Hi, we want to bring out our own robot floor cleaner for flats and family homes. It vacuums, sweeps and wet-mops in one pass, finds its way with a 360 degree laser scanner, and goes home to a low dock that charges it and empties its dust. Plan on 60,000 sets a year.

The robot has to pass under furniture with a 110 mm gap, and its body can't be more than 370 mm across, loose bristles aside, or it gets stuck between chair legs. It should do at least 0.25 m/s, cross a 20 mm door sill and not drive down the stairs. Give it 6,000 Pa of sealed suction, room for at least 200 ml of dust and 300 ml of water, and 3.6 hours of running on the quiet setting, with a recharge inside 6 hours. The dock goes under low shelves and sideboards: 180 mm high at most, 340 wide and 300 deep. It runs from a 230 V socket, draws no more than 830 W, and should pull 17 kPa when it empties the robot. The whole set stays under 7 kg so that one courier box does it. It has to pass IEC 60335-1 and 60335-2-2, and assume that kids will poke at it and somebody will spill a drink on it.

We're a plastics moulder that also assembles small appliances; electronics and motors come from outside. Our toolroom makes moulds that open in a straight line with simple side slides. It doesn't do collapsing or unscrewing cores. The line is hand work with screwdrivers, so build it from units that can be put together and tested on a bench first. Owners should be able to get at brushes, filter and battery without sending it back.

**Design reasoning**

**What the brief fixes**

I allow 3.4 kg for the robot, 33 N, or about 11 N on each of three wheels if they share it evenly. A 70 mm wheel that climbs a 20 mm edge needs 11 N × 31.6 mm = 0.35 N m. In the dock, 17 kPa over a bag opening of 129 × 133 mm pulls the lid down with 290 N. Running for 3.6 hours sets the battery.

**1. A round body that can turn between chair legs**

A square body 331 mm wide measures 468 mm across its corners and could jam between chair legs. A round one of 165 mm radius turns on the spot within about 350 mm, as its axles lie 9 mm behind the centre. With the bead on its bumper it is 331 mm long. The two drive wheels stand near the middle, with a caster in front.

**2. Dust and water in one drawer at the tail**

The dock can empty the robot through its floor or through its back. A floor port under the dust room would lie about 65 mm inside the tail, so the dock would need a ramp at least that long: 248 + 65 = 313 mm, over the limit of 300. I empty it through the back. One drawer holds the dust in the middle and the water round it. A 39 × 22 mm duct crosses the water to the rear wall, cemented at both ends.

A 1.5 mm rubber flap closes the duct. The robot's suction pulls it onto its seat, and the dock's pulls it open.

**3. A low dock: bag beside motor**

The bag box is 115 mm high and the hooded motor 97 mm. Stacked they make 212 mm, too high. Side by side they take 146 + 118 = 264 mm of the 299 mm inside, and the dock stays 161 mm high. The 290 N presses the lid onto the bag box's gasket, two rests in front and the hinge pins. Ribs stiffen the lid, and their ends keep the box's rim from bending in.

**4. Wheels on gear-case arms**

- *Ratio.* Two stages of 46:12 would leave a 5,400 rpm motor driving the wheel at 367 rpm, 1.3 m/s. Three stages give 56:1.
- *Arm.* Three centre distances of 17.4 mm make 52.2 mm, which is also a useful swing arm. The gear case is therefore the suspension arm, and it pivots round its own motor. A 28 degree swing drops the wheel by 24.5 mm.
- *Spring.* It presses the tyre down with 9.0 N, less than the wheel's 11 N share. Unless the tyre pulls hard, the arm stays on its upper stop, and the chassis stays 12 mm above the floor.
- *Sill.* A 35 degree ramp under the nose and two skids lift the caster onto the edge.

**5. Sweeping, suction and mopping**

The roller hangs in a frame that floats about 6 mm over carpet (45 mm × sin 7.6°). A pleated silicone bellows joins it to the drawer. Two side brushes bring dirt in from the edges. The blower lies flat on a duct ahead of the filter, and two bars across its 22 mm eye leave gaps of 6.4 mm, too narrow for the 12 mm test finger when the drawer is out. A pump wets the mop cloth through ten holes in its plate.

**6. Torque, needed against given**

I take 75% efficiency for three gear stages and 85% for two.

| Axis | Needed | Given |
|---|---|---|
| Wheel | 0.35 N m on a sill | 0.2 N m steady, 0.5 for a moment, which asks 0.5 / (56 × 0.75) = 12 mN m of the motor |
| Side brush | 0.03 N m | 1.5 W at 7,000 rpm = 2.0 mN m; × 44 × 0.75 = 0.07 N m |
| Roller | 0.06 N m | 12 W at 9,500 rpm = 12 mN m; × 7.3 × 0.85 = 0.075 N m |

Wheel axles run in oiled bronze bushes. The roller has a ball bearing at one end and its output gear's plain bearing at the other. Wheel current is limited to spare the gears.

**7. Docking, bumps, spills and stairs**

Two sprung posts press on plates in the robot's back with 1 N each. They stay dead until the dock recognises the robot. The bumper slides back 3 mm and also rocks, and two light barriers tell left from right. Kerbs on the dock's deck and a cemented trough under the hinge keep a spill off the mains parts. A lid switch cuts the motor's relay.

Four sensors look down in front. With none behind, reversing would rely on the map, so one more looks down behind each drive wheel, 47 mm behind its axle. In reverse the robot keeps to 0.1 m/s. I allow 0.1 s to react, which takes 10 mm, and braking at 0.5 m/s², which takes another 10 mm. The wheels then stop about 27 mm short of the edge.

**How the pieces are made**

- *Hull, chassis, drawer and dock:* injection-moulded ABS with 0.6 degrees of draft, mostly 1.8 to 2.5 mm thick. Vents and louvres take plain slides. The dock's base, shell and hinge trough are flame-retardant ABS, and the motor hood is flame-retardant PP.
- *Bumper and scanner guard:* PC-ABS, for knocks. Sensor windows are infrared-clear PC.
- *Gear cases and roller frame:* PA6-GF30, stiff enough to hold gear centres. The wheel's gear case serves both sides.
- *Gears:* moulded acetal. One cluster gear serves wheels and side brushes, eight a robot. The pinions are hobbed brass.
- *Wheel axles, caster stem and post contacts:* cold-headed. Charging plates are stamped brass.
- *Soft parts:* tyres are TPE moulded over their hubs. Bellows and suction mouth are silicone, stripped off their cores by stretching. Gaskets are die-cut foam.
- *Bought:* motors, blower, scanner, pump, sensors, 14.4 V 5.2 Ah battery, 230 V vacuum motor, power supply, filter and bag.

**Assembly and service**

1. Build wheel arms, brush drives, roller head, drawer, blower and bumper on the bench.
2. Fit floor sensors, pump, roller head and blower to the chassis; then caster, wheel arms and brush drives.
3. Add wheel housings, springs, bumper, front sensor, main board and drawer.
4. Hold the upper shell 100 mm above and plug it in; its leads have that much slack. Screw it down from below.
5. Add scanner guard, keys and top plate; from below, battery, side brushes and mop.
6. Build the dock up from its base. Its shell goes on last, with 170 mm of slack in the leads.

The pump's two hoses run to nozzles above the mop plate, one of them over the blower. The owner pulls out the drawer for the filter, unclips the roller's guard, and undoes four screws for the battery.

**Check against the brief**

- Pass under 110 mm: met only with the wheel arms up, 100 mm. From a pull of 2 N × 52.2 / 35 = 3 N a tyre they swing down and can lift it past 120 mm; 0.2 N m gives 5.7 N. The spring must come down to 7 N.
- Body within 370 mm: met, 331 mm.
- 0.25 m/s: met on hard floor, 0.30 m/s at 82 rpm; carpet to be tested.
- 20 mm sill: to be tested. The motors' short 0.5 N m lifts 15.8 N a wheel; the share with a full tank has to be worked out. Without its lugs the tyre would need a friction coefficient of 31.6 / 15 = 2.1; if they slip, they must be deeper.
- Stairs: missed forward. From 0.30 m/s the same reaction and braking take 30 + 90 = 120 mm, but the front sensors look only 20 mm ahead of the caster. Both must be quicker, then tested forward and in reverse. In reverse the tail hangs over the edge when the robot stops, so that test needs a full tank.
- 6,000 Pa sealed: met at the blower, rated at just 6,000; leaks come off that, so suction at the floor is to be tested.
- Dust, 200 ml: met. 140 × 46 × 45 mm, less 37 ml of filter, is about 250 ml.
- Water, 300 ml: met. 730 ml inside the drawer, less 315 for the dust room and 45 for duct and latch, is 370 ml.
- 3.6 hours: to be tested. 75 Wh allows an average of 20.8 W, so only the quiet setting can reach it. Roller and side brushes alone take about 11 W at the motor shafts; the rest has to be added up.
- Recharge in 6 hours: to be tested. 5.2 Ah at 1.33 A takes 3.9 hours, plus the taper.
- Dock 180 × 340 × 300 mm: met, 161 × 304 × 263 mm over the contacts, without the cord's plug.
- 830 W: to be tested. The motor's 800 W leaves 30 W; charging puts 16.8 V × 1.33 A = 22 W into the battery, and the losses come on top, so the dock should stop charging while it empties; that isn't in its control yet.
- 17 kPa: met only sealed, by the motor's rating of 17. With air flowing it is less, so the buyer must say which is meant; suction at the robot's port, and lid and hinge under it, to be tested.
- Set under 7 kg: met, 6.2 kg without cord and carton, for which 0.78 kg is left.
- IEC 60335, fingers and spills: to be tested. A drink on the scanner can run through to the main board, which needs a shield.
- Straight moulds, bench-built units, owner's access: met.
- 60,000 a year: not shown; mould and line times are to be worked out.

Weak spots, for the buyer to decide:
- The one-litre bag takes only four brim-full drawers.
- The lid needs about 370 mm of height to open, so under a shelf the dock must be pulled out first.
- The mop can't lift off carpet; the robot has to avoid it, and vacuum it in a second run without the mop.
- A hard pull at the tyre acts 35 mm below the arm's pivot and swings the arm down, which lifts the body; with a spring of 7 N it still does so from 6 N a tyre.
- The scanner guard's three legs each hide about 6 degrees of the view.

design.py (build123d, millimetres) builds the pieces and their assembly, and ends with product, the parts list, where each made piece names the folder of its shop programs. Its other words: bodies: what moves as one, the first standing still; joins: how the copies of a body hold; joints: a tree, each at 0 in the pose drawn; stops: copies that meet at the end of a range; couples: gears, screws, belts and cables; followers: pushed along until they touch; rolls: how it runs on the floor; springs: their two ends; cables: drawn only; order: each copy with the way it comes from, and how far; show: about six seconds of the product at work; along: threaded on before the wire is fixed; bends: pressed aside as the other moves; limbs: a latch, tab or flap that bends as part of its piece; yearly: how many are made in a year; spec: the ratings, loads, sizes and flows of such a product; drives: what moves each axis. Part 1 of 4:

FILE: design.py
"""Robot vacuum and mop with a laser scanner, and its low self-emptying dock."""

import math

from build123d import *


# ---------------------------------------------------------------- sizes
# The robot stands on the origin and faces -y; "right" is +x. The dock stands behind it.
DRAFT = 0.6
WALL = 2.2
SIDES = (1, -1)
BOSS_D, PILOT, CLEAR = 6.2, 2.3, 3.3  # for 2.9 mm thread-forming screws
SMALL_BOSS_D, SMALL_PILOT, SMALL_CLEAR, SMALL_SINK = 4.6, 1.75, 2.5, 4.6  # for 2.2 mm ones
POST_D, POST_CORE, WELL_D, WELL_CORE = 8.4, 4.8, 11.6, 7.6

# Hull
BODY_R, HULL_R = 165, 157
FLOOR, SKIRT_LOW, SKIRT_TOP, SPLIT, DECK, TOP, HEIGHT = 12, 14.5, 21, 40, 78, 82.5, 100
FLOOR_TOP, DECK_TOP = FLOOR + WALL, DECK + WALL
PLATE_R = 155.8
BUMPER_END, REAR_START, BUMPER_TRAVEL, BUMPER_ROCK = 4, 13.3, 3, 0.75
RAMP_Y, RAMP_ANGLE, SILL_CLEAR, NOSE_SEAM, NOSE_X = -145, 35, 20.6, 25.5, 76  # the nose's underside rises over a 20 mm sill
BEAD_TOP, BEAD_ANGLE = 28, 62.5
WINDOW_W, WINDOW_H, WINDOW_Z, EYE_ANGLE = 149, 30, 51, 15.5
SLOT_W, SLOT_H, SLOT_Z, SLOT_ANGLE = 17, 37, 48, 67.7
VENT_ANGLE, VENT_Z, VENT_SLOTS, VENT_PITCH, VENT_RIB, VENT_R = 121, 47.5, 10, 4, 9.5, 18.5
TURRET = (0, -49)
TURRET_R, DISC_D, SCAN_LOW, SCAN_HIGH, LEG_ANGLES, FOOT_R, FOOT_Z = 38, 66, 85, 92, (-90, 30, 150), 45, 75.5
PAD_Y, PAD_W, PAD_H, KEY_X, KEY_D, LAMP_Y, LAMP_D = -128, 52, 26, 12.7, 16.6, -105.5, 8
CONTACT_X, CONTACT_Z, PLATE_W, PLATE_T, PLATE_LEGS, PLATE_HOLE = 54, 68, 28, 0.5, (10.5, 17), 12.1
SHELL_WELLS, WELL_TOP = [(s * x, y) for x, y in ((71, -125), (128, 70), (107, -73)) for s in SIDES], 62
PLATE_PEGS = [(-90, 60), (90, 60), (60, -110)]
TONGUE_X, TONGUE_Z, TONGUE_PEG_Y, TONGUE_END, RETURN_SPRING = 33, NOSE_SEAM - 2, -142, -132, 14
FLANK_PEG, FLANK_Z, FLANK_PLAY = (153, -6), SKIRT_TOP - 2, (2.2, 4.4)  # its play inward and backward
FINGER_W, FINGER_Y = 8, (-156, -152)  # the bumper rocks about the root of its middle finger
BUMPER_PEGS = [(s * x, y, z) for x, y, z in ((TONGUE_X, TONGUE_PEG_Y, TONGUE_Z), (*FLANK_PEG, FLANK_Z)) for s in SIDES]
RETURN_COIL, POST_COIL, WHEEL_COIL = (6, 0.4), (5.8, 0.35), (7, 0.8)  # outside and wire diameters
BEAM_AHEAD, BARRIER_PEG, VANE_TRIP = 9.5, 6, 1.5  # a light barrier's beam and peg from its screw, and the travel that breaks the beam

# Gear trains: module 0.6; in a case x runs from the motor to the output and z along the shafts
MODULE, SHIFT, BACKLASH = 0.6, 0.3, 0.06
PINION_Z, GEAR_Z, BRUSH_GEAR_Z, ROLLER_PINION_Z, ROLLER_GEAR_Z = 12, 46, 36, 22, 42
STAGE = MODULE * (PINION_Z + GEAR_Z) / 2
ARM_L = 3 * STAGE
BRUSH_L = 2 * STAGE + MODULE * (PINION_Z + BRUSH_GEAR_Z) / 2
ROLLER_TRAIN_L = STAGE + MODULE * (ROLLER_PINION_Z + ROLLER_GEAR_Z) / 2
GEAR_LOW, GEAR_STEP, SMALL_W, LARGE_W, OUTPUT_W, PINION_W, PINION_BORE = 2.4, 4.5, 5, 3.4, 4.4, 3.8, 2.03
MOTOR_SHAFT_D = 2
PIN_D, PIN_LOW, GEAR_PIN, ROLLER_PIN, PIVOT_SEAT = 2, 0.8, 16, 12, 2.94
CASE_H, COVER_T, CASE_HALF, CASE_WALL = 15.7, 2.3, 17, 2
ROLLER_CASE_H = CASE_H - GEAR_STEP
MOTOR_SCREWS, MOTOR_BOSS = [(0, 8.5), (0, -8.5)], 6.4
ARM_SCREWS, PAD_DROP, HEAD_SINK = [(-11.5, 0), (ARM_L + 13.4, 13.4), (ARM_L + 13.4, -13.4)], 1.2, 1.9
BRUSH_EARS, EAR_T = [(-21, 0), (33, 21), (33, -21)], 1.6
ROLLER_CASE_SCREWS, ROLLER_COVER_SCREWS = [(13.6, 11.5), (13.6, -11.5)], [(-10.4, 10.4), (-10.4, -10.4)]

# Wheels
WHEEL_D, WHEEL_W, RIM_D, LUGS, AXLE_D, AXLE_Y, ARM_X, DROP = 70, 18, 62, 24, 5, 9, 125, 28
AXLE_TIP_D = 4
AXLE_Z, PIVOT_Y = WHEEL_D / 2, AXLE_Y - ARM_L
SLEEVE_D, SLEEVE_L, TRUNNION_D, SPRING_LEVER, SPRING_EYE = 29, 22.6, 7, 26, 2.6
SPRING_Y, WHEEL_SPRING, ANCHOR_T = PIVOT_Y + SPRING_EYE / 2, 81.5, 2.8  # inside its hooks, from the lever's eye to the notch behind the anchor post
WELL_X, WELL_Y, ARM_ROOF = (101, 104.6, 143.6, 146.4), (-60, 51), 53
HOUSING_SCREWS, HOUSING_LUG = [(97, -66), (104, 57), (138, 57)], 3.2
SWITCH_LUG, SWITCH_TRAVEL, LIFT_TRAVEL, LIFT_REACH = 15, 1.5, 2, 3
TRIP_LEVER, TRIP_D, LIFT_X, LIFT_Z = 31, 4, 133, 62.4  # a peg on the spring lever presses the lift switch in the last 3 degrees of the drop
LIFT_Y = PIVOT_Y + TRIP_LEVER * math.sin(math.radians(DROP)) + TRIP_D / 2 + LIFT_REACH - SWITCH_TRAVEL
CASTER, CASTER_D, TRAIL, CASTER_ROOF, STEM_D, STEM_TOP = (0, -122), 22, 6, 31, 4, 41

# Brushes
BRUSH, BRUSH_R, BRUSH_ARMS, BRUSH_TURNS, BRUSH_DROOP, BRUSH_Z = (100, -95), 65, 3, (0, -90), 6.7, 8.3
BRUSH_CASE_Z, BRUSH_SQUARE, BRUSH_SEAT = 14.5, 5.2, 6.8
ROLLER_Y, ROLLER_Z, ROLLER_R, HOOD_R, FRAME_X, CORE_R, CORE_X = 6, 20.2, 20.6, 23.5, 86, 10.5, (-81, 83)  # the blades wipe 0.4 into the floor
ROLLER_SQUARE, SOCKET_FLARE, ROLLER_TILT, CHEVRON, HOOD_LOW = 6, 6, 122, 4, -12
FRAME_PIVOT, FRAME_ARM_X, FLOAT, CAP_SCREW, CAP_PEG = (-45, 2), 74.5, 7.6, (80, -47), 13.5  # pivot from the roller's axis
GUARD_HOOKS, FRAME_RESTS = [(-81, -1), (45, -1), (-74, 1), (80, 1)], (-82, -3)
THROAT_X, THROAT_Z, THROAT_W, THROAT_H, THROAT_END, THROAT_BEAD = -38, 31.2, 56, 22, 40, 0.9

# Air, dust and water
BAY_X, BAY_Y, BAY_TOP, BAY_SEAM, SHOULDER, BIN_WALL = 115, 75, 63.5, 56, 7, 1.8
DUST_X, DUST_END, PORT_Z, PORT_W, PORT_H = 70.3, 123.3, 29.5, 39, 22
PORT_END, COLLAR_L, CEMENT = DUST_END + 1.4, 5, 0.05
FILTER_X, FILTER_Z, FILTER_W, FILTER_H, FILTER_L = 36, 36, 64, 32, 20
GASKET_W, GASKET_H, GASKET_RIM = 68, 32, 5
VALVE, FILLER, LATCH_Y = (-81, 23), (-93, 98), (127.5, 134)
LATCH_X, LATCH_OPEN, FINGER_X, FINGER_TOP = 17, 4, 12, 76
FAN, FAN_Z, DUCT_Y, DUCT_TOP = (36, 45), 51, (31.6, 72), 49
FAN_EYE, GRILLE_PITCH, GRILLE_BAR = 22, 7.8, 1.4  # two bars across the fan's eye keep fingers off the impeller
FAN_SCREWS, DUCT_SCREWS = [(-1.5, 52), (73.5, 38), (73.5, 62)], [(-1.5, 64), (76, 51)]
EXHAUST_Z, EXHAUST_STEP, EXHAUST_EAR_Z, EXHAUST_SCREWS = (50, 42), 36, 70, [(88, 4), (110, 46.5)]  # the two levels of the exhaust duct's floor
PUMP, PUMP_SCREW, NOZZLES = (VALVE[0], 60), (-76, 46), [(s * 91, 72) for s in SIDES]
PUMP_OUTLETS, SPIGOT_D = [(PUMP[0] + s * 4, PUMP[1] - 3) for s in SIDES], 2.5  # for 2 x 3 silicone hose
PROBE_D, PROBE_BORE, PROBE_END = 2, 1.2, BAY_Y + 10.5  # the nose of the pump's inlet, which holds the tank valve's lips open
GASKET_T = 3  # foam, free; squeezed by a third
MOP_Y, MOP_R, MOP_LOW, CLOTH_T = 68, 163.5, 4.5, 5  # the pile is pressed 0.5 onto the floor
MOP_HOOK, MOP_CATCH, MOP_MAGNET, MOP_MAGNET_Z = (121.5, 92), 20, (0, 150), (7, 11.2)
GATE, GATE_Z = (0, 52), MOP_MAGNET_Z[1] - 1
GUTTER_Y, SEEP_PITCH, SEEP_HOLES, SEEP_D = 75, 28, 10, 1.2

# Electrics
BATTERY_Y, BATTERY, BATTERY_ROOF = -55, (135, 38, 38), 51
BATTERY_SCREWS = [(s * x, y) for x, y in ((79, -61.5), (30, -106)) for s in SIDES]
BATTERY_PLUG, PLUG_SCREWS, PLUG_LUG_Z = (-65.2, BATTERY_Y), [(-65.2, BATTERY_Y + s * 11) for s in SIDES], 58
SKID_X, SKID_LOW = 23.5, 4
BOARD_X, BOARD_Y, BOARD_Z, BOARD_T = 62, (-130, -33), 58, 1.6
BOARD_SCREWS = [(46, -119), (-46, -119), (57.5, -37.6), (-57.5, -37.6)]
SOCKETS = {"right wheel": (57, -52), "roller": (57, -64), "right lift": (57, -72), "right brush": (57, -80), "right cliff": (57, -90), "front right cliff": (57, -101), "carpet": (57, -111),
           "left wheel": (-57, -52), "pump": (-57, -64), "left lift": (-57, -72), "left brush": (-57, -80), "left cliff": (-57, -90), "front left cliff": (-57, -101), "wall": (-57, -111),
           "fan": (47, -46), "charge": (47, -63), "battery": (-46, -41.5), "scanner": (-47, -62), "speaker": (-47, -72), "right homing": (47, -73), "left homing": (-47, -81), "rear right cliff": (47, -82), "rear left cliff": (-47, -90),
           "right bumper": (35, -125), "keys": (23, -125), "front sensor": (-23, -125), "left bumper": (-35, -125)}
KEY_SOCKET = (20, -103.4)
KEY_BOARD, KEY_BOARD_Z, KEY_SCREWS = (-36, 36, -138, -100), 70.4, [(31, -128), (-31, -128)]
SCANNER_Z, SCANNER_LUG_Z, SCANNER_SCREWS = 65, 66, [(32, -32), (-32, -32), (24, 36), (-24, 36)]
CLIFF_ANGLES, CLIFF_R, LUG_R, SENSOR_LUG_Z = (22, -22, 59, -59), 147, 137, 22
REAR_CLIFF = (118.6, 56.6)  # one more on each side, between wheel and mop, for reversing
CARPET, CARPET_SCREW = (0, -87.5), (12, -87.5)
FRONT_SCREWS, FRONT_LUG_Z = [(14, -129), (-14, -129)], 41
WALL_SENSOR_Z, SPEAKER, SPEAKER_SCREWS, SPEAKER_Z = 67, (-62, 20), [(-19, 0), (19, 0)], 71
HOMING_ANGLE, HOMING_W, HOMING_Z, HOMING_LUG_R = 170, 9, (64.5, 71), 147

# Dock: its own origin lies on the floor, in the middle of its front
DOCK_Y, DOCK_X, DOCK_L, DOCK_R, DOCK_WALL = 181, 152, 248, 32, 2.5
FOOT_H, BASE_TOP, DOCK_DECK, PANEL_SEAM, DOCK_TOP, PANEL_X = 1.5, 7, 146, 152, 161, 11
LID_X, LID_Y, LID_LOW, NOTCH_X = (-146.8, 7), (5.2, 237), 156.5, -69
HINGE_Y, HINGE_Z, KNUCKLES, LID_OPEN = 222, 153, (-105, -33), 100
HINGE_PIN, KNUCKLE_W, STOP_HALF, STOP_Y, TROUGH_LOW, KERB_TOP = 22, 4, 23, 207, 134, 153.8
MAGNET, LID_MAGNET = (8, 3), (NOTCH_X, 26)
MAGNET_Z = DOCK_TOP - WALL - 2 * MAGNET[1] - 0.3, DOCK_TOP - WALL - MAGNET[1]
SURROUND_X, SURROUND_TOP, SURROUND_R, SURROUND_Y, DISH, DISH_ANGLE = 119, 125, 30, (1.3, 3.8), 0.7, 85
BLACK_X, BLACK_Z, BLACK_R, BLACK_DEPTH, LIGHT_Z = 84, (48, 108), 12, 20, 141
POST_Z, POST_W, POST_H, POST_TIP, POST_TRAVEL, STUD_UP, SPRING_UP = 76, 10.6, 18.6, -13, 4, 0, -4.5
STUD_GAP, POST_PRESS = 9.2, 2  # how far the robot backs until its plates touch, and how far it then presses the posts in
BRACKET_Y, WIRE_UP = BLACK_DEPTH + WALL + 2 + POST_TRAVEL, 3
BLACK_SCREWS, BRACKET_SCREWS = [(s * 93, z) for s in SIDES for z in (58, 98)], [(s * 43, POST_Z) for s in SIDES]
SURROUND_SCREWS, SURROUND_FOOT = [(104, 12), (-104, 12)], 11
TOP_BACKING, FOOT_BACKING = (30, 75), ((45, 30), (114, 70))  # ribs behind the surround: x under the deck; x and top on the base
CHANNEL_Y, CHANNEL_TOP, COVER_Z, RISER, OUTLET, VACUUM = 7, 40, 7, (-66, 84), (-45, 172), (78, 172)
COVER_SEAL_T, COVER_GAP = 2, 1.4
COVER_SCREWS = [(27, 14), (-27, 14), (-91, 96), (-66, 192), (20, 146), (104, 200)]
BOX, BOX_Z, BOX_SCREWS, SPIGOT_Z = (-138, -4, 58, 196), (42, 156.7), [(-126, 70), (-126, 184), (-16, 112), (-16, 144)], 122
BOX_WALL, BOX_FLANGE, MOTOR_FILTER = 2.5, 6, (39, 41)
VACUUM_Z, CUSHION_T, HOOD_EAR_R, HOOD_EAR_T, HOOD_ANGLES = (45, 130), 5, 65, 3, (20, 140, 220, 340)  # the cushions as squeezed
HOOD_D, SNOUT_W, SNOUT_END = 118, 76, 69.4
DOCK_WELLS, DOCK_WELL_TOP = [(-134, 30), (136, 62), (-137, 209), (132, 224)], 72
PANEL_SCREWS = [(40, 30), (126, 30), (40, 218), (112, 200)]
SUPPLY, SUPPLY_SCREWS, DOCK_BOARD, DOCK_BOSS_Z = (82, 92), [(-43, 0), (43, 0)], (82, 44), 12
DOCK_BOARD_SIZE, DOCK_BOARD_SCREWS = (92, 48), [(s * 41.5, t * 19.5) for s in SIDES for t in SIDES]
DOCK_SOCKETS = {"mains": (38.5, -5), "vacuum": (18.3, 15.5), "supply": (-4, 18), "posts": (-31, -18), "beacon": (-41, 6), "light": (-41, -4), "lid": (-15, -19)}  # on the board
INLET_W, INLET_H, INLET_L = 27.4, 20, 20
INLET_X, INLET_SCREWS, LID_SWITCH, EXHAUST = -40, [(-18, 237), (18, 237)], (-40, 36), (VACUUM[0], 89)
FLOOR_RIBS = (-112, -84, -8, 60, 100), (46, 80, 122, 162, 216)
DOCK_FEET = [(s * 118, y) for s in SIDES for y in (48, 228)]


# ---------------------------------------------------------------- sketches and features
def poly(*corners):
    """A closed outline; a corner (x, y, r) is rounded."""
    face = Face(Wire.make_polygon([c[:2] for c in corners]))
    for x, y, r in (c for c in corners if len(c) > 2 and c[2]):
        face = face.fillet_2d(r, [face.vertices().sort_by_distance((x, y, 0))[0]])
    return face


def rect(x0, x1, y0, y1, r=0):
    (x0, x1), (y0, y1) = sorted((x0, x1)), sorted((y0, y1))
    return poly((x0, y0, r), (x1, y0, r), (x1, y1, r), (x0, y1, r))


def patch(at, w, h, r=0):
    return rect(at[0] - w / 2, at[0] + w / 2, at[1] - h / 2, at[1] + h / 2, r)


def disc(at, d):
    return Face(Wire.make_circle(d / 2, Plane((*at, 0))))


def discs(points, d):
    return [disc(p, d) for p in points]


def slot(a, b, w):
    a, b = Vector(*a), Vector(*b)
    along = (b - a).normalized() * (w / 2)
    side = Vector(-along.Y, along.X)
    return Face(Wire([Edge.make_line(a - side, b - side), Edge.make_three_point_arc(b - side, b + along, b + side),
                      Edge.make_line(b + side, a + side), Edge.make_three_point_arc(a + side, a - along, a - side)]))


def oval(at, w, h):
    dx, dy = max(w - h, 0) / 2, max(h - w, 0) / 2
    return slot((at[0] - dx, at[1] - dy), (at[0] + dx, at[1] + dy), min(w, h))


def segment(radius, y0, half=None, r=2):
    """The part of a circle behind y0, cut to a half width if one is given."""
    x = half or math.sqrt(radius**2 - y0**2)
    y = math.sqrt(radius**2 - x**2) if half else y0
    corners = [(-x, y), (-x, y0), (x, y0), (x, y)] if half else [(-x, y0), (x, y0)]
    face = Face(Wire([*(Edge.make_line(a, b) for a, b in zip(corners, corners[1:])), Edge.make_three_point_arc((x, y), (0, radius), (-x, y))]))
    return face.fillet_2d(r, face.vertices())


def polar(r, angle, at=(0, 0)):
    return at[0] + r * math.cos(math.radians(angle)), at[1] + r * math.sin(math.radians(angle))


def shifted(points, by):
    return [(x + by[0], y + by[1]) for x, y in points]


def both(*points):
    return [(s * x, y) for x, y in points for s in SIDES]


def lean(height):
    return abs(height) * math.tan(math.radians(DRAFT))


def prism(outline, start, end, draft=DRAFT, axis="z"):
    """The outline, (x, y), (x, z) or (y, z), at start on the axis, extruded to end and narrowing by the draft."""
    plane, sign = {"z": (Plane.XY, 1), "y": (Plane.XZ, -1), "x": (Plane.YZ, 1)}[axis]
    base, way = plane.offset(sign * start), plane.z_dir * (sign * (end - start))
    solid = Solid.extrude(outline.moved(base.location), way)
    if not draft:
        return solid
    walls = [f for f in solid.faces() if abs(f.normal_at().dot(plane.z_dir)) < 0.5]
    return solid.draft(walls, Plane(base.origin, z_dir=way), draft)


def turned(profile, at=(0, 0), start=0, arc=360):
    """A profile of (radius, z) revolved about the upright through at."""
    return Solid.revolve(poly(*profile).moved(Plane.XZ.location), arc, Axis.Z).moved(Location((*at, 0), (0, 0, start)))


def common(a, b):
    return list((a & b).solids())


def rib(outline, start, end, profile, axis="x"):
    """An upright wall with draft, trimmed to a profile seen along the axis."""
    return common(prism(outline, start, end), prism(profile, -400, 400, 0, axis))


def pad(outlines, start, end, draft=DRAFT, axis="z", mode=Mode.ADD):
    add([prism(o, start, end, draft, axis) for o in (outlines if isinstance(outlines, list) else [outlines])], mode=mode)


def cut(outlines, start, end, draft=DRAFT, axis="z"):
    pad(outlines, start, end, draft, axis, Mode.SUBTRACT)


def holes(points, d, start, end, axis="z"):
    cut(discs(points, d), start, end, 0, axis)


def bosses(points, root, tip, floor=None, small=False, axis="z"):
    """Screw bosses, their pilot holes cored down to floor."""
    pad(discs(points, SMALL_BOSS_D if small else BOSS_D), tip, root, -DRAFT, axis)
    holes(points, SMALL_PILOT if small else PILOT, tip, root if floor is None else floor, axis)


def posts(points, back, tip, pilot=PILOT):
    """Tall bosses, cored from the back of the wall that they stand on."""
    way = math.copysign(1, tip - back)
    pad(discs(points, POST_D), back + way, tip)
    cut(discs(points, POST_CORE), back, tip - 9 * way)
    holes(points, pilot, tip, tip - 9 * way)


def wells(points, back, tip, wider=0):
    """Hollow posts with a screw's seat at the far end."""
    pad(discs(points, WELL_D + wider), back + 1, tip)
    cut(discs(points, WELL_CORE + wider), back, tip - 2)
    holes(points, CLEAR, tip, tip - 2)


def teeth(count, shift, gap_behind=False):
    """An involute spur gear's outline with a tooth on +x, or with a gap on -x."""
    pitch = MODULE * count / 2
    base, tip, root = pitch * math.cos(math.radians(20)), pitch + MODULE * (1 + shift), pitch - MODULE * (1.25 - shift)
    involute = lambda r: math.tan(a := math.acos(min(base / r, 1))) - a
    thick = MODULE * (math.pi / 2 + 2 * shift * math.tan(math.radians(20))) - BACKLASH
    half = lambda r: math.degrees(thick / 2 / pitch + involute(pitch) - involute(r))
    low, edges = max(base, root), []
    for k in range(count):
        mid = 360 * (k + 0.5 * gap_behind) / count
        for side in SIDES:
            edges.append(Edge.make_three_point_arc(*(polar(r, mid + side * half(r)) for r in (low, (low + tip) / 2, tip))))
            if low > root:
                edges.append(Edge.make_line(polar(root, mid + side * half(low)), polar(low, mid + side * half(low))))
        edges.append(Edge.make_line(polar(tip, mid - half(tip)), polar(tip, mid + half(tip))))
        edges.append(Edge.make_line(polar(root, mid + half(low)), polar(root, mid + 360 / count - half(low))))
    return Face(Wire(edges))


def facing(angle):
    """Turns what is drawn at the robot's nose round toward +x."""
    return Rot(0, 0, angle)


CONTACT_ANGLE = 180 - math.degrees(math.asin(CONTACT_X / BODY_R))
GUARD_SCREWS = [polar(FOOT_R, a, TURRET) for a in LEG_ANGLES]
CLIFF_PLACES = [*(facing(a) for a in CLIFF_ANGLES), *(Pos(x, y + CLIFF_R) for x, y in both(REAR_CLIFF))]
CLIFF_SCREWS = [*(polar(LUG_R, a - 90) for a in CLIFF_ANGLES), *both((REAR_CLIFF[0], REAR_CLIFF[1] + CLIFF_R - LUG_R))]
WALL_SCREW = polar(LUG_R, -SLOT_ANGLE - 90)
HOMING_SCREWS = [polar(HOMING_LUG_R, s * HOMING_ANGLE - 90) for s in SIDES]
CONTACT_SCREWS = [polar(BODY_R + 0.1 - PLATE_HOLE, s * CONTACT_ANGLE - 90) for s in SIDES]
BRUSH_SCREWS = both(*shifted(BRUSH_EARS, (BRUSH[0] - BRUSH_L, BRUSH[1])))
HOOD_SCREWS = [polar(HOOD_EAR_R, a, VACUUM) for a in HOOD_ANGLES]
CAP_Z = ROLLER_Z + FRAME_PIVOT[1] + 2.2
SPRING_X = ARM_X + CASE_H + COVER_T / 2
BARRIER = (BRUSH[0] - BRUSH_L + BRUSH_EARS[1][0], BRUSH[1] - BRUSH_EARS[1][1])  # each light barrier shares the front screw of a brush drive
BARRIER_Z = BRUSH_CASE_Z + CASE_H + COVER_T


# ---------------------------------------------------------------- hull
def skin_r(z, inset=0):
    """Radius of the drafted outer wall, or of a face that lies inset inside it."""
    return BODY_R - inset - (z - SKIRT_TOP) * math.tan(math.radians(DRAFT))


def skin(outer, inner, low=SKIRT_TOP, high=76):
    return turned([(skin_r(low, inner), low), (skin_r(low, outer), low), (skin_r(high, outer), high), (skin_r(high, inner), high)])


CROWN = [(BODY_R, SKIRT_TOP), (skin_r(76.5), 76.5, 1.5), (161.6, TOP + 0.4, 1)]


def ramp_y(z):
    """Where the ramp under the nose stands at this height."""
    return RAMP_Y - (z - FLOOR) / math.tan(math.radians(RAMP_ANGLE))


def under_nose(lift=0, top=NOSE_SEAM):
    """All that lies under the ramp, raised by lift, up to the height top."""
    return prism(poly((ramp_y(-lift), 0), (ramp_y(top - lift), top), (-180, top), (-180, 0)), -120, 120, 0, "x")


def make_chassis():
    x0, x1, x2, x3 = WELL_X
    stop_y = PIVOT_Y + ((AXLE_Z - FLOOR_TOP) * math.cos(math.radians(DROP)) - CASE_HALF) / math.sin(math.radians(DROP))
    sided = lambda make: [make(s) for s in SIDES]
    with BuildPart() as chassis:
        # the front half of the floor ends inside the bumper's travel
        add(turned([(0, FLOOR), (160, FLOOR), (162, 13.25), (162, FLOOR_TOP), (0, FLOOR_TOP)]))
        add(common(turned([(155, FLOOR), (158.6, FLOOR_TOP - 0.6), (158.6, FLOOR_TOP), (170, FLOOR_TOP), (170, FLOOR)]), prism(rect(-170, 170, -170, REAR_START - 0.1), 0, SPLIT, 0)), mode=Mode.SUBTRACT)
        # wheel wells with the saddles of the arms
        pad(sided(lambda s: poly((s * x0, WELL_Y[0]), (s * 143.8, WELL_Y[0]), (s * x3, -54), (s * x3, WELL_Y[1]), (s * x0, WELL_Y[1]))), AXLE_Z, FLOOR_TOP, -DRAFT)
        cut(sided(lambda s: rect(s * x1, s * x2, WELL_Y[0] + 1.4, WELL_Y[1] - 2)), AXLE_Z, FLOOR_TOP)
        cut(sided(lambda s: poly((s * 105, -34), (s * 125, -34), (s * 125, stop_y), (s * 143.3, stop_y), (s * 143.3, 30), (s * 125, 30), (s * 125, 46), (s * 105, 46))), FLOOR, FLOOR_TOP, 0)
        add([b for s in SIDES for b in arm_bearings(s)], mode=Mode.SUBTRACT)
        # inner wall behind the bumper, and the dark skirt round the tail
        add(common(turned([(154.9, FLOOR_TOP), (157.2, FLOOR_TOP), (156.9, SPLIT), (155.2, SPLIT)]), prism(rect(-170, 170, -170, 27), FLOOR_TOP, SPLIT)))
        add(common(turned([(162.3, 13.4), (164.8, 15), (BODY_R, SKIRT_TOP), (162.8, SKIRT_TOP), (162.7, 16.2), (158.5, 13.4)]), prism(rect(-170, 170, REAR_START - 0.1, 170), FLOOR, SKIRT_TOP)))
        pad(sided(lambda s: rect(s * 156, s * 163.4, REAR_START + 0.3, REAR_START + 2.2)), FLOOR_TOP, SKIRT_TOP)
        cut(rect(-54, 54, -160, -140), SPLIT, 35)
        add(common(under_nose(2.6), turned([(0, FLOOR_TOP), (156, FLOOR_TOP), (156, NOSE_SEAM), (0, NOSE_SEAM)])))
        add(under_nose(), mode=Mode.SUBTRACT)
        cut([patch((0, -156), FINGER_W + 0.7, 10), *sided(lambda s: patch((s * TONGUE_X, -153), 16.6, 14))], SPLIT, TONGUE_Z - 0.6)
        cut(sided(lambda s: rect(s * 149, s * 160, FLANK_PEG[1] - 13, FLANK_PEG[1] + 13)), SPLIT, FLANK_Z - 0.6)
        cut(sided(lambda s: patch((s * BARRIER[0], -132), 9, 14)), SPLIT, FLANK_Z - 0.6)
        # container bay: guides, and the bulkhead of the bellows
        cut(rect(-BAY_X - 0.4, BAY_X + 0.4, BAY_Y, 170), SKIRT_TOP, FLOOR_TOP)
        pad(sided(lambda s: rect(s * (BAY_X + 0.1), s * (BAY_X + 2.3), BAY_Y - 3, 110)), FLOOR_TOP, SPLIT)
        pad(sided(lambda s: rect(s * 104, s * (BAY_X + 2.3), BAY_Y - 3, BAY_Y - 0.1)), FLOOR_TOP, 24)
        pad(patch((THROAT_X, BAY_Y - 4), 70, 2.2), FLOOR_TOP, 46)
        cut(patch((THROAT_X, BAY_Y - 4), THROAT_W + 4, 6), 46, THROAT_Z - THROAT_H / 2 - 1.7)
        # battery pocket, open below, with the seats of its cover's screws
        pad(patch((0, BATTERY_Y), 143, 44, 3), FLOOR_TOP, BATTERY_ROOF + 2)
        cut(patch((0, BATTERY_Y), 138.8, 39.8, 1), FLOOR, BATTERY_ROOF)
        pad(sided(lambda s: rect(s * (BATTERY[0] / 2 + 0.05), s * 70.5, BATTERY_Y + 3, BATTERY_Y + 5)), BATTERY_ROOF, 24)
        pad(sided(lambda s: patch((s * 30, BATTERY_Y), 1.6, 30)), BATTERY_ROOF, FLOOR + BATTERY[2] + 0.2)
        cut(patch(BATTERY_PLUG, 4.6, 12.6, 0.5), BATTERY_ROOF + 2, BATTERY_ROOF, 0)
        bosses(PLUG_SCREWS, BATTERY_ROOF + 2, PLUG_LUG_Z, BATTERY_ROOF + 1.5, small=True)
        pad(discs(BATTERY_SCREWS, 12.6), FLOOR_TOP, 17)
        cut(discs(BATTERY_SCREWS, 9.4), FLOOR, 15)
        bosses(BATTERY_SCREWS, 17, 24, 15)
        # caster well
        add(turned([(21.5, FLOOR_TOP), (23.6, FLOOR_TOP), (23.4, CASTER_ROOF + 2), (4.2, CASTER_ROOF + 2), (4.1, STEM_TOP), (2.1, STEM_TOP), (2.1, CASTER_ROOF), (21.3, CASTER_ROOF)], CASTER))
        cut(disc(CASTER, 43), FLOOR, FLOOR_TOP, 0)
        bosses(FRONT_SCREWS, CASTER_ROOF + 2, FRONT_LUG_Z)
        # roller opening and the saddles of its frame
        cut(rect(-90, 100.3, ROLLER_Y - 28, ROLLER_Y + 28.6, 2), FLOOR, FLOOR_TOP, 0)
        pivot = (ROLLER_Y + FRAME_PIVOT[0], ROLLER_Z + FRAME_PIVOT[1])
        pad(sided(lambda s: rect(s * 76.3, s * 79.7, CAP_SCREW[1] + 1.5, pivot[0] + 4.6)), FLOOR_TOP, CAP_Z)
        bosses(both(CAP_SCREW), FLOOR_TOP, CAP_Z)
        pad(discs(both((CAP_SCREW[0], CAP_SCREW[1] + CAP_PEG)), 3.6), CAP_Z, FLOOR_TOP, -DRAFT)
        pad(discs(both((CAP_SCREW[0], CAP_SCREW[1] + CAP_PEG)), 2), CAP_Z, CAP_Z + 2)
        for s in SIDES:
            cut(poly((pivot[0] - 2.2, CAP_Z), (pivot[0] - 2.1, pivot[1] - 2.05, 2), (pivot[0] + 2.1, pivot[1] - 2.05, 2), (pivot[0] + 2.2, CAP_Z)), s * 76, s * 81, 0, "x")
        # bumper: shouldered pegs and spring seats
        pad(sided(lambda s: patch((s * FLANK_PEG[0], FLANK_PEG[1] - 1), 1.8, 21)), FLANK_Z - 0.1, FLOOR_TOP, -DRAFT)
        for x, y, z in BUMPER_PEGS:
            pad(patch((x, y), *((13, 1.8) if z == TONGUE_Z else (9, 1.8))), z - 0.1, FLOOR_TOP, -DRAFT)
            bosses([(x, y)], FLOOR_TOP, z + 2.2, FLOOR + 1.5 if z == TONGUE_Z else FLOOR)
        seat = TONGUE_END + RETURN_SPRING
        pad(sided(lambda s: rect(s * (TONGUE_X - 5), s * (TONGUE_X + 5), seat, seat + 2)), TONGUE_Z + 5, FLOOR_TOP, -DRAFT)
        pad(sided(lambda s: rect(s * (TONGUE_X - 1.8), s * (TONGUE_X + 1.8), seat - 3, seat + 1)), TONGUE_Z, TONGUE_Z + 2, 0)
        cut(sided(lambda s: rect(s * (TONGUE_X - 3), s * (TONGUE_X + 3), seat - 4.2, seat - lean(TONGUE_Z + 5 - FLOOR_TOP))), FLOOR, FLOOR_TOP, 0)
        # posts, bosses and windows for drives, boards and sensors
        wells(SHELL_WELLS, FLOOR, WELL_TOP)
        posts(BOARD_SCREWS[:2], FLOOR, BOARD_Z, SMALL_PILOT)
        bosses(BOARD_SCREWS[2:], BATTERY_ROOF + 2, BOARD_Z, BATTERY_ROOF + 1.5, small=True)
        posts(BRUSH_SCREWS, FLOOR, BRUSH_CASE_Z + CASE_H - EAR_T)
        posts(both(*HOUSING_SCREWS), FLOOR, AXLE_Z)
        bosses([*CLIFF_SCREWS, CARPET_SCREW, PUMP_SCREW, *DUCT_SCREWS], FLOOR_TOP, SENSOR_LUG_Z, FLOOR + 1.5)
        cut([patch((0, -CLIFF_R), 16.4, 6.4, 1).moved(p) for p in CLIFF_PLACES] + [disc(CARPET, 12.4)] + discs(both(BRUSH), 11.4), FLOOR, FLOOR_TOP, 0)
        pad(discs(NOZZLES, SPIGOT_D + 0.2), FLOOR_TOP, 19)
        pad(discs(NOZZLES, SPIGOT_D + 0.2), FLOOR, FLOOR - 1.5)
        holes(NOZZLES, 1, 19, FLOOR - 1.5)
        add(turned([(8.1, FLOOR_TOP), (9.8, FLOOR_TOP), (9.7, 20), (8.6, 20), (8.16, 19.4)], PUMP))
        pad(disc(MOP_MAGNET, MAGNET[0] + 3.4), FLOOR, MOP_MAGNET_Z[1] - 1)
        holes([MOP_MAGNET], MAGNET[0] + 0.1, FLOOR_TOP, MOP_MAGNET_Z[1])
        # gate dimple
        add(turned([(0, GATE_Z), (5, GATE_Z), (8, FLOOR), (0, FLOOR)], GATE))
        add(turned([(0, GATE_Z + WALL), (4.4, GATE_Z + WALL), (7.4, FLOOR_TOP), (0, FLOOR_TOP)], GATE), mode=Mode.SUBTRACT)
        cut(sided(lambda s: patch((s * (MOP_HOOK[0] - 0.5), MOP_HOOK[1]), 3, 9)), FLOOR, FLOOR_TOP, 0)
        pad(sided(lambda s: patch((s * (MOP_HOOK[0] + 2), MOP_HOOK[1]), 2, 12)), FLOOR_TOP, MOP_CATCH)
    return chassis.part


def arm_bearings(side):
    """The split bearings of a wheel arm: round its motor sleeve, with a lip, and round its trunnion."""
    x0, x1, x2, x3 = (side * x for x in WELL_X)
    seats = (SLEEVE_D - 3, x0 - side, x1), (SLEEVE_D - 0.2, side * (ARM_X - SLEEVE_L - 0.2), x1 + side), (TRUNNION_D + 0.2, x2 - side, x3 + side)
    return [prism(disc((PIVOT_Y, AXLE_Z), d), start, end, 0, "x") for d, start, end in seats]


def flank_y(angle, along=0):
    """y of the place on the hull that lies along behind that angle from the nose."""
    return -BODY_R * math.cos(math.radians(angle) + math.asin(along / BODY_R))


def vent_slots(side):
    """Ten slots in an oval patch, cored square to the robot's length."""
    rows = [(k - (VENT_SLOTS - 1) / 2) * VENT_PITCH for k in range(VENT_SLOTS)]
    ends = lambda z: [flank_y(VENT_ANGLE, t * (VENT_RIB + math.sqrt(VENT_R**2 - z**2))) for t in SIDES]
    return [c for z in rows for c in common(prism(rect(*ends(z), VENT_Z + z - 0.9, VENT_Z + z + 0.9), side * 110, side * 170, 0, "x"), skin(-60, 2.8))]


def bay_opening():
    top, foot = BAY_TOP + 0.5, BAY_X + 0.9
    return prism(poly((-foot, SKIRT_TOP - 1), (foot, SKIRT_TOP - 1), (BAY_X + 0.4, top, SHOULDER), (-BAY_X - 0.4, top, SHOULDER)), 100, 170, 0, "y")


def rear_half():
    """All that lies behind the bumper's gaps; its front is drafted both ways from the chassis' rim."""
    edge = lambda z: (REAR_START + lean(z - SPLIT), z)
    return prism(poly(edge(0), (200, 0), (200, HEIGHT), edge(HEIGHT), edge(SPLIT)), -200, 200, 0, "x")


def sensor_notches():
    return [prism(o, SPLIT, 68) for o in (rect(-54, 54, -160, -140), *(patch((0, -156), 20, 10).moved(facing(s * SLOT_ANGLE)) for s in SIDES))]


def rear_notches():
    """For the charging plates, the homing receivers, and the finger on the container's latch."""
    notches = (CONTACT_ANGLE, PLATE_W + 0.6, CONTACT_Z + 0.8), (HOMING_ANGLE, HOMING_W + 0.4, HOMING_Z[1] + 0.1)
    return [*(prism(patch((0, -163), w, 6).moved(facing(s * angle)), BAY_TOP, top) for angle, w, top in notches for s in SIDES), prism(patch((0, 163), 2 * FINGER_X, 10), BAY_TOP, FINGER_TOP)]


def turret_bore():
    return prism(disc(TURRET, 2 * TURRET_R - 4.4), SCAN_LOW, FOOT_Z - 2)


def guard_seats(r0, r1, w):
    return [rect(r0, r1, -w / 2, w / 2, 1.5).moved(Location((*TURRET, 0), (0, 0, a))) for a in LEG_ANGLES]


def make_upper_shell():
    inside = [(152.7, DECK), (154.8, 75.5), (155.2, SPLIT)]
    rear = rear_half()
    with BuildPart() as shell:
        # rear wall with its bevelled rim, and the returns at the bumper's gaps
        add(common(turned([*CROWN, (157, DECK_TOP), (150, DECK_TOP), (150, DECK), (157, DECK), (160.4, 79), (skin_r(76, WALL), 76), (BODY_R - WALL, SKIRT_TOP)]), rear))
        add(common(turned([*CROWN, (157, DECK_TOP), (152.7, DECK_TOP), *inside, (157.5, SPLIT), (157.8, SKIRT_TOP)]), rear - prism(rect(-175, 175, REAR_START + WALL, 175), SKIRT_TOP, TOP + 1)))
        # deck, and the inner wall behind the bumper
        add(turned([(0, DECK), (155, DECK), (155, DECK_TOP), (0, DECK_TOP)]))
        add(common(turned([(HULL_R, SPLIT), (156.6, 77.6), (155, 78.4), *inside]), prism(rect(-170, 170, -170, REAR_START + 1.5), 0, TOP, 0)))
        add(sensor_notches(), mode=Mode.SUBTRACT)
        # vents
        add([v for s in SIDES for v in vent_slots(s)], mode=Mode.SUBTRACT)
        for s in SIDES:
            add([r for t in SIDES for r in common(skin(1.2, 3.4, SKIRT_TOP + 3, DECK + 0.5), prism(patch((s * 140, flank_y(VENT_ANGLE, t * VENT_RIB) - 0.8), 40, 2.3), DECK + 1, SKIRT_TOP))])
        # the container's opening
        add(bay_opening(), mode=Mode.SUBTRACT)
        pad([rect(x - 0.8, x + 0.8, BAY_Y + 2, 132) for x in (-60, 60)], DECK, BAY_TOP + 0.5)
        pad(rect(THROAT_X - THROAT_W / 2, THROAT_X + THROAT_W / 2, BAY_Y - 5.2, BAY_Y - 2.65), DECK, THROAT_Z + THROAT_H / 2 + 1.7)
        # rear notches, and bosses for the charging plates
        add(rear_notches(), mode=Mode.SUBTRACT)
        bosses(CONTACT_SCREWS, DECK, CONTACT_Z + 0.5, DECK_TOP)
        bosses(HOMING_SCREWS, DECK, HOMING_Z[1], DECK + 0.7, small=True)
        # turret collar, with sunk seats for the guard's feet
        pad(guard_seats(33, FOOT_R + 7, 12.4), DECK, FOOT_Z - 2)
        pad(disc(TURRET, 2 * TURRET_R), DECK_TOP, SCAN_LOW)
        add(turret_bore(), mode=Mode.SUBTRACT)
        cut(guard_seats(TURRET_R + 0.2, FOOT_R + 5, 8.4), DECK_TOP, FOOT_Z)
        cut([rect(30, TURRET_R + 3, -2.2, 2.2).moved(Location((*TURRET, 0), (0, 0, a))) for a in LEG_ANGLES], SCAN_LOW, FOOT_Z)
        bosses(GUARD_SCREWS, FOOT_Z - 2, FOOT_Z - 8.5, FOOT_Z)
        # keys, lamp, and the bosses of what hangs under the deck
        cut(oval((0, PAD_Y), PAD_W - 3.6, PAD_H - 3.6), DECK_TOP, DECK_TOP - 1, 0)
        cut([*discs(both((KEY_X, PAD_Y)), KEY_D + 3.4), disc((0, LAMP_Y), 4.3), *discs(PLATE_PEGS, 3.3)], DECK_TOP, DECK, 0)
        bosses(SHELL_WELLS, DECK, WELL_TOP)
        bosses([*shifted(SCANNER_SCREWS, TURRET)], DECK, SCANNER_LUG_Z + 2)
        bosses([WALL_SCREW], DECK, WALL_SENSOR_Z)
        bosses(EXHAUST_SCREWS, DECK, EXHAUST_EAR_Z + 2, DECK + 0.7, small=True)
        bosses(KEY_SCREWS, DECK, KEY_BOARD_Z + BOARD_T, small=True)
        bosses(shifted(SPEAKER_SCREWS, SPEAKER), DECK, SPEAKER_Z + 1.5, small=True)
    return shell.part


def make_top_plate():
    with BuildPart() as plate:
        add(turned([(0, DECK_TOP), (PLATE_R, DECK_TOP), (PLATE_R, TOP, 1), (0, TOP)]))
        cut([disc(TURRET, 2 * TURRET_R + 4), oval((0, PAD_Y), PAD_W + 0.4, PAD_H + 0.4), disc((0, LAMP_Y), LAMP_D + 0.2)], DECK_TOP, TOP, 0)
        pad(discs(PLATE_PEGS, 3), DECK_TOP, DECK + 0.2)
    return plate.part


def make_turret_guard():
    inner = TURRET_R - WALL
    with BuildPart() as guard:
        add(turned([(0, HEIGHT - 2.6), (inner - 2.4, HEIGHT - 2.6), (inner, 95.6), (inner + 0.1, SCAN_HIGH), (TURRET_R, SCAN_HIGH), (TURRET_R - 0.1, 96.6, 1.5),
                    (DISC_D / 2 + 1.4, HEIGHT, 1), (DISC_D / 2 + 0.1, HEIGHT), (DISC_D / 2 + 0.1, HEIGHT - 0.5), (0, HEIGHT - 0.5)]))
        ring = turned([(inner + 0.3, FOOT_Z), (TURRET_R + 0.17, FOOT_Z), (TURRET_R, SCAN_HIGH), (inner + 0.1, SCAN_HIGH)])
        for angle in LEG_ANGLES:
            # a slender leg that flares into the cap, and its foot under the top plate
            flare = poly((-1.7, FOOT_Z), (1.7, FOOT_Z), (1.9, SCAN_HIGH - 0.1, 3), (6, SCAN_HIGH), (-6, SCAN_HIGH), (-1.9, SCAN_HIGH - 0.1, 3))
            add([leg.moved(Rot(0, 0, angle)) for leg in common(ring, prism(flare, 30, 40, 0, "x"))])
            pad(poly((inner + 0.6, -1.7), (39.4, -1.7), (41.4, -3.8), (FOOT_R + 4.4, -3.8, 2), (FOOT_R + 4.4, 3.8, 2), (41.4, 3.8), (39.4, 1.7), (inner + 0.6, 1.7)).moved(Rot(0, 0, angle)), FOOT_Z, FOOT_Z + 1.8, 0)
        holes([polar(FOOT_R, a) for a in LEG_ANGLES], CLEAR, FOOT_Z, FOOT_Z + 1.8)
    return guard.part


def make_turret_disc():
    with BuildPart() as cap:
        with BuildSketch():
            Circle(DISC_D / 2)
        extrude(amount=0.5)
    return cap.part


def make_key_bezel():
    with BuildPart() as bezel:
        with BuildSketch():
            SlotOverall(PAD_W, PAD_H)
            with Locations(*both((KEY_X, 0))):
                Circle(KEY_D / 2 + 0.3, mode=Mode.SUBTRACT)
        extrude(amount=TOP - DECK_TOP)
        chamfer(bezel.edges().group_by(Axis.Z)[-1], 0.4)
    return bezel.part


def make_key_mat():
    with BuildPart() as mat:
        pad(oval((0, PAD_Y), PAD_W - 4, PAD_H - 4), DECK_TOP, DECK_TOP - 1, 0)
        pad(discs(both((KEY_X, PAD_Y)), KEY_D), DECK_TOP, TOP - 0.1)
        fillet(mat.edges().group_by(Axis.Z)[-1], 0.5)
        # a thin web round each key, and its plunger 0.2 over the 2.5 mm switch
        add([turned([(KEY_D / 2, DECK_TOP - 1), (KEY_D / 2 + 1.5, DECK_TOP - 1), (KEY_D / 2 + 1.4, DECK_TOP - 0.6), (KEY_D / 2 + 0.1, DECK_TOP - 0.6)], p) for p in both((KEY_X, PAD_Y))], mode=Mode.SUBTRACT)
        pad(discs(both((KEY_X, PAD_Y)), 4), DECK_TOP - 1, KEY_BOARD_Z + BOARD_T + 2.7, 2)
    return mat.part


def make_lamp_lens():
    with BuildPart() as lens:
        add(turned([(0, -5), (1.9, -5), (2, 0), (LAMP_D / 2, 0), (LAMP_D / 2, TOP - DECK_TOP, 0.4), (0, TOP - DECK_TOP)]))
    return lens.part


def front_opening(grow=0):
    return prism(oval((0, WINDOW_Z), WINDOW_W + 2 * grow, WINDOW_H + 2 * grow), -190, -130, 0, "y")


def side_outline(grow):
    return prism(oval((0, SLOT_Z), SLOT_W + 2 * grow, SLOT_H + 2 * grow), -190, -158, 0, "y")


def side_opening(side, grow=0):
    """Cored square to the robot's length."""
    y, width = polar(skin_r(SLOT_Z, 1.7), SLOT_ANGLE - 90)[1], SLOT_W * math.sin(math.radians(SLOT_ANGLE))
    return prism(oval((y, SLOT_Z), width + 2 * grow, SLOT_H + 2 * grow), side * 143, side * 170, 0, "x")


def front_half():
    return prism(rect(-170, 170, -170, BUMPER_END), SKIRT_TOP, TOP + 1)


def nose_notch():
    """Behind the dark bead the strip's seam steps up, over the ramp."""
    return prism(rect(-NOSE_X, NOSE_X, -170, -135), SKIRT_TOP - 1, NOSE_SEAM, 3)


def make_bumper():
    with BuildPart() as bumper:
        add(common(turned([*CROWN, (159, 80.6), (159, 78.8), (160.6, 79.2), (skin_r(76, WALL), 76), (BODY_R - WALL, SKIRT_TOP)]), front_half()))
        add([front_opening(), nose_notch()], mode=Mode.SUBTRACT)
        bevel = prism(oval((0, SLOT_Z), SLOT_W + 4.4, SLOT_H + 4.4), -166, -163.6, 45, "y")
        add([o for s in SIDES for o in (side_opening(s), bevel.moved(facing(s * SLOT_ANGLE)))], mode=Mode.SUBTRACT)
    return bumper.part


def make_bumper_strip():
    """It carries the bumper, which slides back along the middle finger and rocks about it: a knock from aside turns it on the far flank's peg."""
    inside = prism(disc((0, 0), 327), 0, TOP, 0)
    (peg_x, peg_y), (inward, backward), r = FLANK_PEG, FLANK_PLAY, BOSS_D / 2 + 0.1
    vane_y = BARRIER[1] - BEAM_AHEAD - VANE_TRIP
    with BuildPart() as strip:
        add(common(turned([(162.5, SKIRT_LOW), (164.4, SKIRT_LOW), (BODY_R, SKIRT_TOP), (BODY_R - WALL, SKIRT_TOP), (162.5, 17)]), prism(rect(-170, 170, -170, BUMPER_END), SKIRT_TOP, SKIRT_LOW)))
        add(turned([(164, 19), (164.8, 19), (166, 20.4), (165.9, BEAD_TOP - 0.4), (165.5, BEAD_TOP), (165.1, BEAD_TOP), (165.02, SKIRT_TOP), (164, SKIRT_TOP)], start=-90 - BEAD_ANGLE, arc=2 * BEAD_ANGLE))
        add(common(turned([(BODY_R - WALL, SKIRT_TOP), (165.4, SKIRT_TOP), (165.4, NOSE_SEAM), (BODY_R - WALL + 0.05, NOSE_SEAM)]), nose_notch()))
        add(under_nose(0.6, SILL_CLEAR), mode=Mode.SUBTRACT)
        # the middle finger; on each side a slotted tongue with its spring's peg, a vane for a light barrier, and a fork at the flank
        add(common(prism(rect(-FINGER_W / 2, FINGER_W / 2, -165, FINGER_Y[1], 1), TONGUE_Z, TONGUE_Z + 2, 0), inside))
        for s in SIDES:
            x = s * TONGUE_X
            add(common(prism(rect(x - 7, x + 7, -165, TONGUE_END), TONGUE_Z, TONGUE_Z + 2, 0), inside))
            pad(rect(x - 1.8, x + 1.8, TONGUE_END, TONGUE_END + 3), TONGUE_Z, TONGUE_Z + 2, 0)
            for tongue in (rect(s * (BARRIER[0] - 3), s * (BARRIER[0] + 3), -145, vane_y), rect(s * (peg_x - inward - 1), s * 165, peg_y - r - backward - 4, peg_y + r + 4)):
                add(common(prism(tongue, FLANK_Z, FLANK_Z + 2, 0), inside))
            pad(rect(s * (BARRIER[0] - 0.8), s * (BARRIER[0] + 0.8), vane_y - 4, vane_y), FLANK_Z + 2, BARRIER_Z - 1)
            cut(rect(s * 140, s * (peg_x + r + inward), peg_y - r - backward, peg_y + r, 1), FLANK_Z, FLANK_Z + 2, 0)
            cut(rect(x - r - 0.8, x + r + 0.8, TONGUE_PEG_Y - r - BUMPER_TRAVEL + 0.1, TONGUE_PEG_Y + r + 0.4, 2), TONGUE_Z, TONGUE_Z + 2, 0)
    return strip.part


def make_front_window():
    with BuildPart() as window:
        add(common(skin(0, WALL), front_opening(-0.15)))
        add(common(skin(WALL, WALL + 1.2), front_opening(2.5)))
        eye = prism(oval((0, WINDOW_Z), 43, 31), -166.7, -162.8, 45, "y")
        add([eye.moved(facing(s * EYE_ANGLE)) for s in SIDES], mode=Mode.SUBTRACT)
    return window.part


def make_side_window():
    with BuildPart() as window:
        add(common(skin(1.2, WALL), side_outline(-0.4)))
        add(common(skin(WALL, WALL + 1.2), side_outline(2.5)))
    return window.part


def make_charging_plate():
    """Its origin is the heel of the bend; the face looks toward -y."""
    (face, foot), t = PLATE_LEGS, PLATE_T
    with BuildPart() as plate:
        pad(poly((0, face), (0, 0, 2 * t), (foot, 0), (foot, t), (t, t, t), (t, face)), -PLATE_W / 2, PLATE_W / 2, 0, "x")
        holes([(0, PLATE_HOLE)], CLEAR, 0, t)
    return plate.part

def make_battery_cover():
    """Its tongue runs round the caster, with two skids that carry the nose's ramp on down, and lift the caster onto a sill of 20 mm."""
    front, back = BATTERY_Y - 25, BATTERY_Y + 25
    half = [(86, back, 6), (86, front, 6), (37, front, 6), (37, -140, 5)]
    with BuildPart() as cover:
        pad(poly(*half, *((-x, y, r) for x, y, r in reversed(half))), FLOOR, FLOOR - 2)
        cut([disc(CASTER, 43), disc(CARPET, 15)], FLOOR, FLOOR - 2, 0)
        ramp = poly((ramp_y(FLOOR - 0.6), FLOOR), (ramp_y(FLOOR - 0.6), FLOOR - 0.6), (ramp_y(SKID_LOW), SKID_LOW), (CASTER[1] + 10, SKID_LOW), (-94, FLOOR - 1), (-94, FLOOR))
        add([skid for s in SIDES for skid in rib(patch((s * SKID_X, -126), 2.2, 80), FLOOR, SKID_LOW - 1, ramp)])
        pad(discs(BATTERY_SCREWS, 9), FLOOR, 15)
        cut(discs(BATTERY_SCREWS, 6.2), FLOOR - 2, 13.2)
        holes(BATTERY_SCREWS, CLEAR, 13.2, 15)
    return cover.part


def mop_windows():
    """The rooms under the barbs of the mop's hooks, whose 45 degree ramps let go at a pull of about 10 N."""
    (x, y), barb = MOP_HOOK, MOP_CATCH + 0.8
    ramp = lambda s: poly(*((s * (x + u), z) for u, z in ((0.7, MOP_LOW - 1), (3.4, MOP_LOW - 1), (3, barb), (1.8, barb), (0.9, barb - 0.9))))
    return [room for s in SIDES for room in rib(patch((s * x, y), 10, 10), MOP_LOW - 1, barb + 1, ramp(s), "y")]


def make_mop_plate():
    x, y = MOP_HOOK
    with BuildPart() as plate:
        pad(segment(MOP_R, MOP_Y, r=12), FLOOR, MOP_LOW)
        cut(segment(MOP_R - 2, MOP_Y + 2, r=10), FLOOR, MOP_LOW + 2)
        # the gutter that takes the pump's water and lets it seep into the cloth all across, ribs, and the cup of the tail's magnet
        add(common(prism(rect(-170, 170, GUTTER_Y, GUTTER_Y + 1.4), MOP_LOW + 2, FLOOR - 0.3), prism(segment(MOP_R - 1, MOP_Y + 1, r=11), 0, FLOOR, 0)))
        holes([((k - (SEEP_HOLES - 1) / 2) * SEEP_PITCH, NOZZLES[0][1] + 1) for k in range(SEEP_HOLES)], SEEP_D, MOP_LOW, MOP_LOW + 2)
        pad([rect(k - 0.7, k + 0.7, GUTTER_Y + 0.7, math.sqrt((MOP_R - 1) ** 2 - k * k)) for k in (-75, -25, 25, 75)], MOP_LOW + 2, FLOOR - 0.3)
        pad(disc(MOP_MAGNET, MAGNET[0] + 3), MOP_LOW + 2, MOP_MAGNET_Z[0] + MAGNET[1])
        holes([MOP_MAGNET], MAGNET[0] + 0.1, MOP_MAGNET_Z[0], MOP_MAGNET_Z[0] + MAGNET[1])
        for s in SIDES:  # snap hooks
            hook = [(-0.7, MOP_LOW + 2), (1.8, MOP_LOW + 2), (1.8, MOP_CATCH + 1.2), (0.5, MOP_CATCH + 3.6), (-0.3, MOP_CATCH + 3.6)]
            add(rib(patch((s * x, y), 8, 8), MOP_LOW, MOP_CATCH + 4, poly(*((s * (x + u), z) for u, z in hook)), "y"))
        add(mop_windows(), mode=Mode.SUBTRACT)
    return plate.part


def make_mop_cloth():
    with BuildPart() as cloth:
        pad(segment(MOP_R + 1.5, MOP_Y - 1.5, r=13), 0, CLOTH_T, 0)
    return cloth.part


# ---------------------------------------------------------------- gears
def cluster(small):
    with BuildPart() as gear:
        pad(teeth(small, SHIFT), 0, SMALL_W, 0)
        pad(teeth(GEAR_Z, -SHIFT, True), SMALL_W, SMALL_W + LARGE_W, 0)
        hub = [(2.6, SMALL_W + LARGE_W), (2.7, 2), (4, 2), (4.4, SMALL_W + 2)] if small > PINION_Z else [(4.2, SMALL_W + LARGE_W), (4.4, SMALL_W + 2)]
        add(turned([*hub, (10.6, SMALL_W + 2), (10.8, SMALL_W + LARGE_W)]), mode=Mode.SUBTRACT)
        holes([(0, 0)], PIN_D + 0.1, 0, SMALL_W + LARGE_W)
    return gear.part


def make_cluster_gear():
    return cluster(PINION_Z)


def make_roller_cluster():
    return cluster(ROLLER_PINION_Z)


def make_pinion():
    with BuildPart() as pinion:
        pad(teeth(PINION_Z, SHIFT), 0, PINION_W, 0)
        add(turned([(0, 0), (PINION_BORE / 2 + 0.3, 0), (PINION_BORE / 2, 0.3), (PINION_BORE / 2, PINION_W), (0, PINION_W)]), mode=Mode.SUBTRACT)
    return pinion.part


def output_gear(count, hub):
    """The last wheel of a train, with a cored web."""
    top, rim = GEAR_LOW + OUTPUT_W, MODULE * count / 2 - 2.8
    pad(teeth(count, -SHIFT, True), GEAR_LOW, top, 0)
    add(turned([(hub + 0.1, GEAR_LOW + 2.2), (rim - 0.1, GEAR_LOW + 2.2), (rim, top), (hub, top)]), mode=Mode.SUBTRACT)
    return top


def make_wheel_gear():
    with BuildPart() as gear:
        holes([(0, 0)], AXLE_TIP_D - 0.06, GEAR_LOW, output_gear(GEAR_Z, 4.9))
    return gear.part


def make_brush_gear():
    with BuildPart() as gear:
        top = output_gear(BRUSH_GEAR_Z, 3.8)
        pad(disc((0, 0), 7.6), GEAR_LOW, -4.2)
        pad(patch((0, 0), BRUSH_SQUARE, BRUSH_SQUARE, 0.5), -4.2, BRUSH_SEAT - BRUSH_CASE_Z)
        holes([(0, 0)], PILOT, BRUSH_SEAT - BRUSH_CASE_Z, top)
    return gear.part


def make_roller_gear():
    with BuildPart() as gear:
        top = output_gear(ROLLER_GEAR_Z, 4.5)
        pad(disc((0, 0), 8.8), GEAR_LOW, -2.7)
        pad(patch((0, 0), ROLLER_SQUARE, ROLLER_SQUARE, 0.5), -2.7, -8)
        cut(disc((0, 0), 4.4), top, -1)
        holes([(0, 0)], 2.6, -1, -8)
    return gear.part


# ---------------------------------------------------------------- wheel modules
def gear_tub(outline, height):
    pad(outline(0), height, 0)
    cut(outline(CASE_WALL), height, WALL)


def pin_seats(points, length):
    """Blind seats, which shut the pins in between case and cover."""
    holes(points, PIN_D + 0.03, PIN_LOW, PIN_LOW + length + 0.05)


def motor_seat(start, end):
    holes([(0, 0)], MOTOR_BOSS + 0.1, start, end)
    holes(MOTOR_SCREWS, 2.8, start, end)


GEAR_PINS = [(STAGE, 0), (2 * STAGE, 0)]


def case_bosses():
    pad(disc(GEAR_PINS[0], 5), WALL, GEAR_LOW + GEAR_STEP - 0.2)
    pin_seats(GEAR_PINS, GEAR_PIN)


def cover_bosses():
    pad(disc(GEAR_PINS[1], 5), CASE_H, GEAR_LOW + SMALL_W + LARGE_W + 0.2)
    pin_seats(GEAR_PINS, GEAR_PIN)


def arm_outline(inset):
    nose, tail, half = -15.1 + inset, ARM_L + CASE_HALF - inset, CASE_HALF - inset
    corners = [(nose, 12.3 - 0.8 * inset, 14 - inset), (8, half, 20 - inset), (tail, half, 3.6 - inset)]
    return poly(*corners, *((x, -y, r) for x, y, r in reversed(corners)))


def screw_pads(grow):
    """Where the cover steps down into the case to sink its screws; the steps also locate it."""
    r = 3.4 + grow
    return [rect(x - r, x + 9, y - math.copysign(r, y), y + math.copysign(9, y), 3) if y else rect(x - 9, x + r, -r, r, 3) for x, y in ARM_SCREWS]
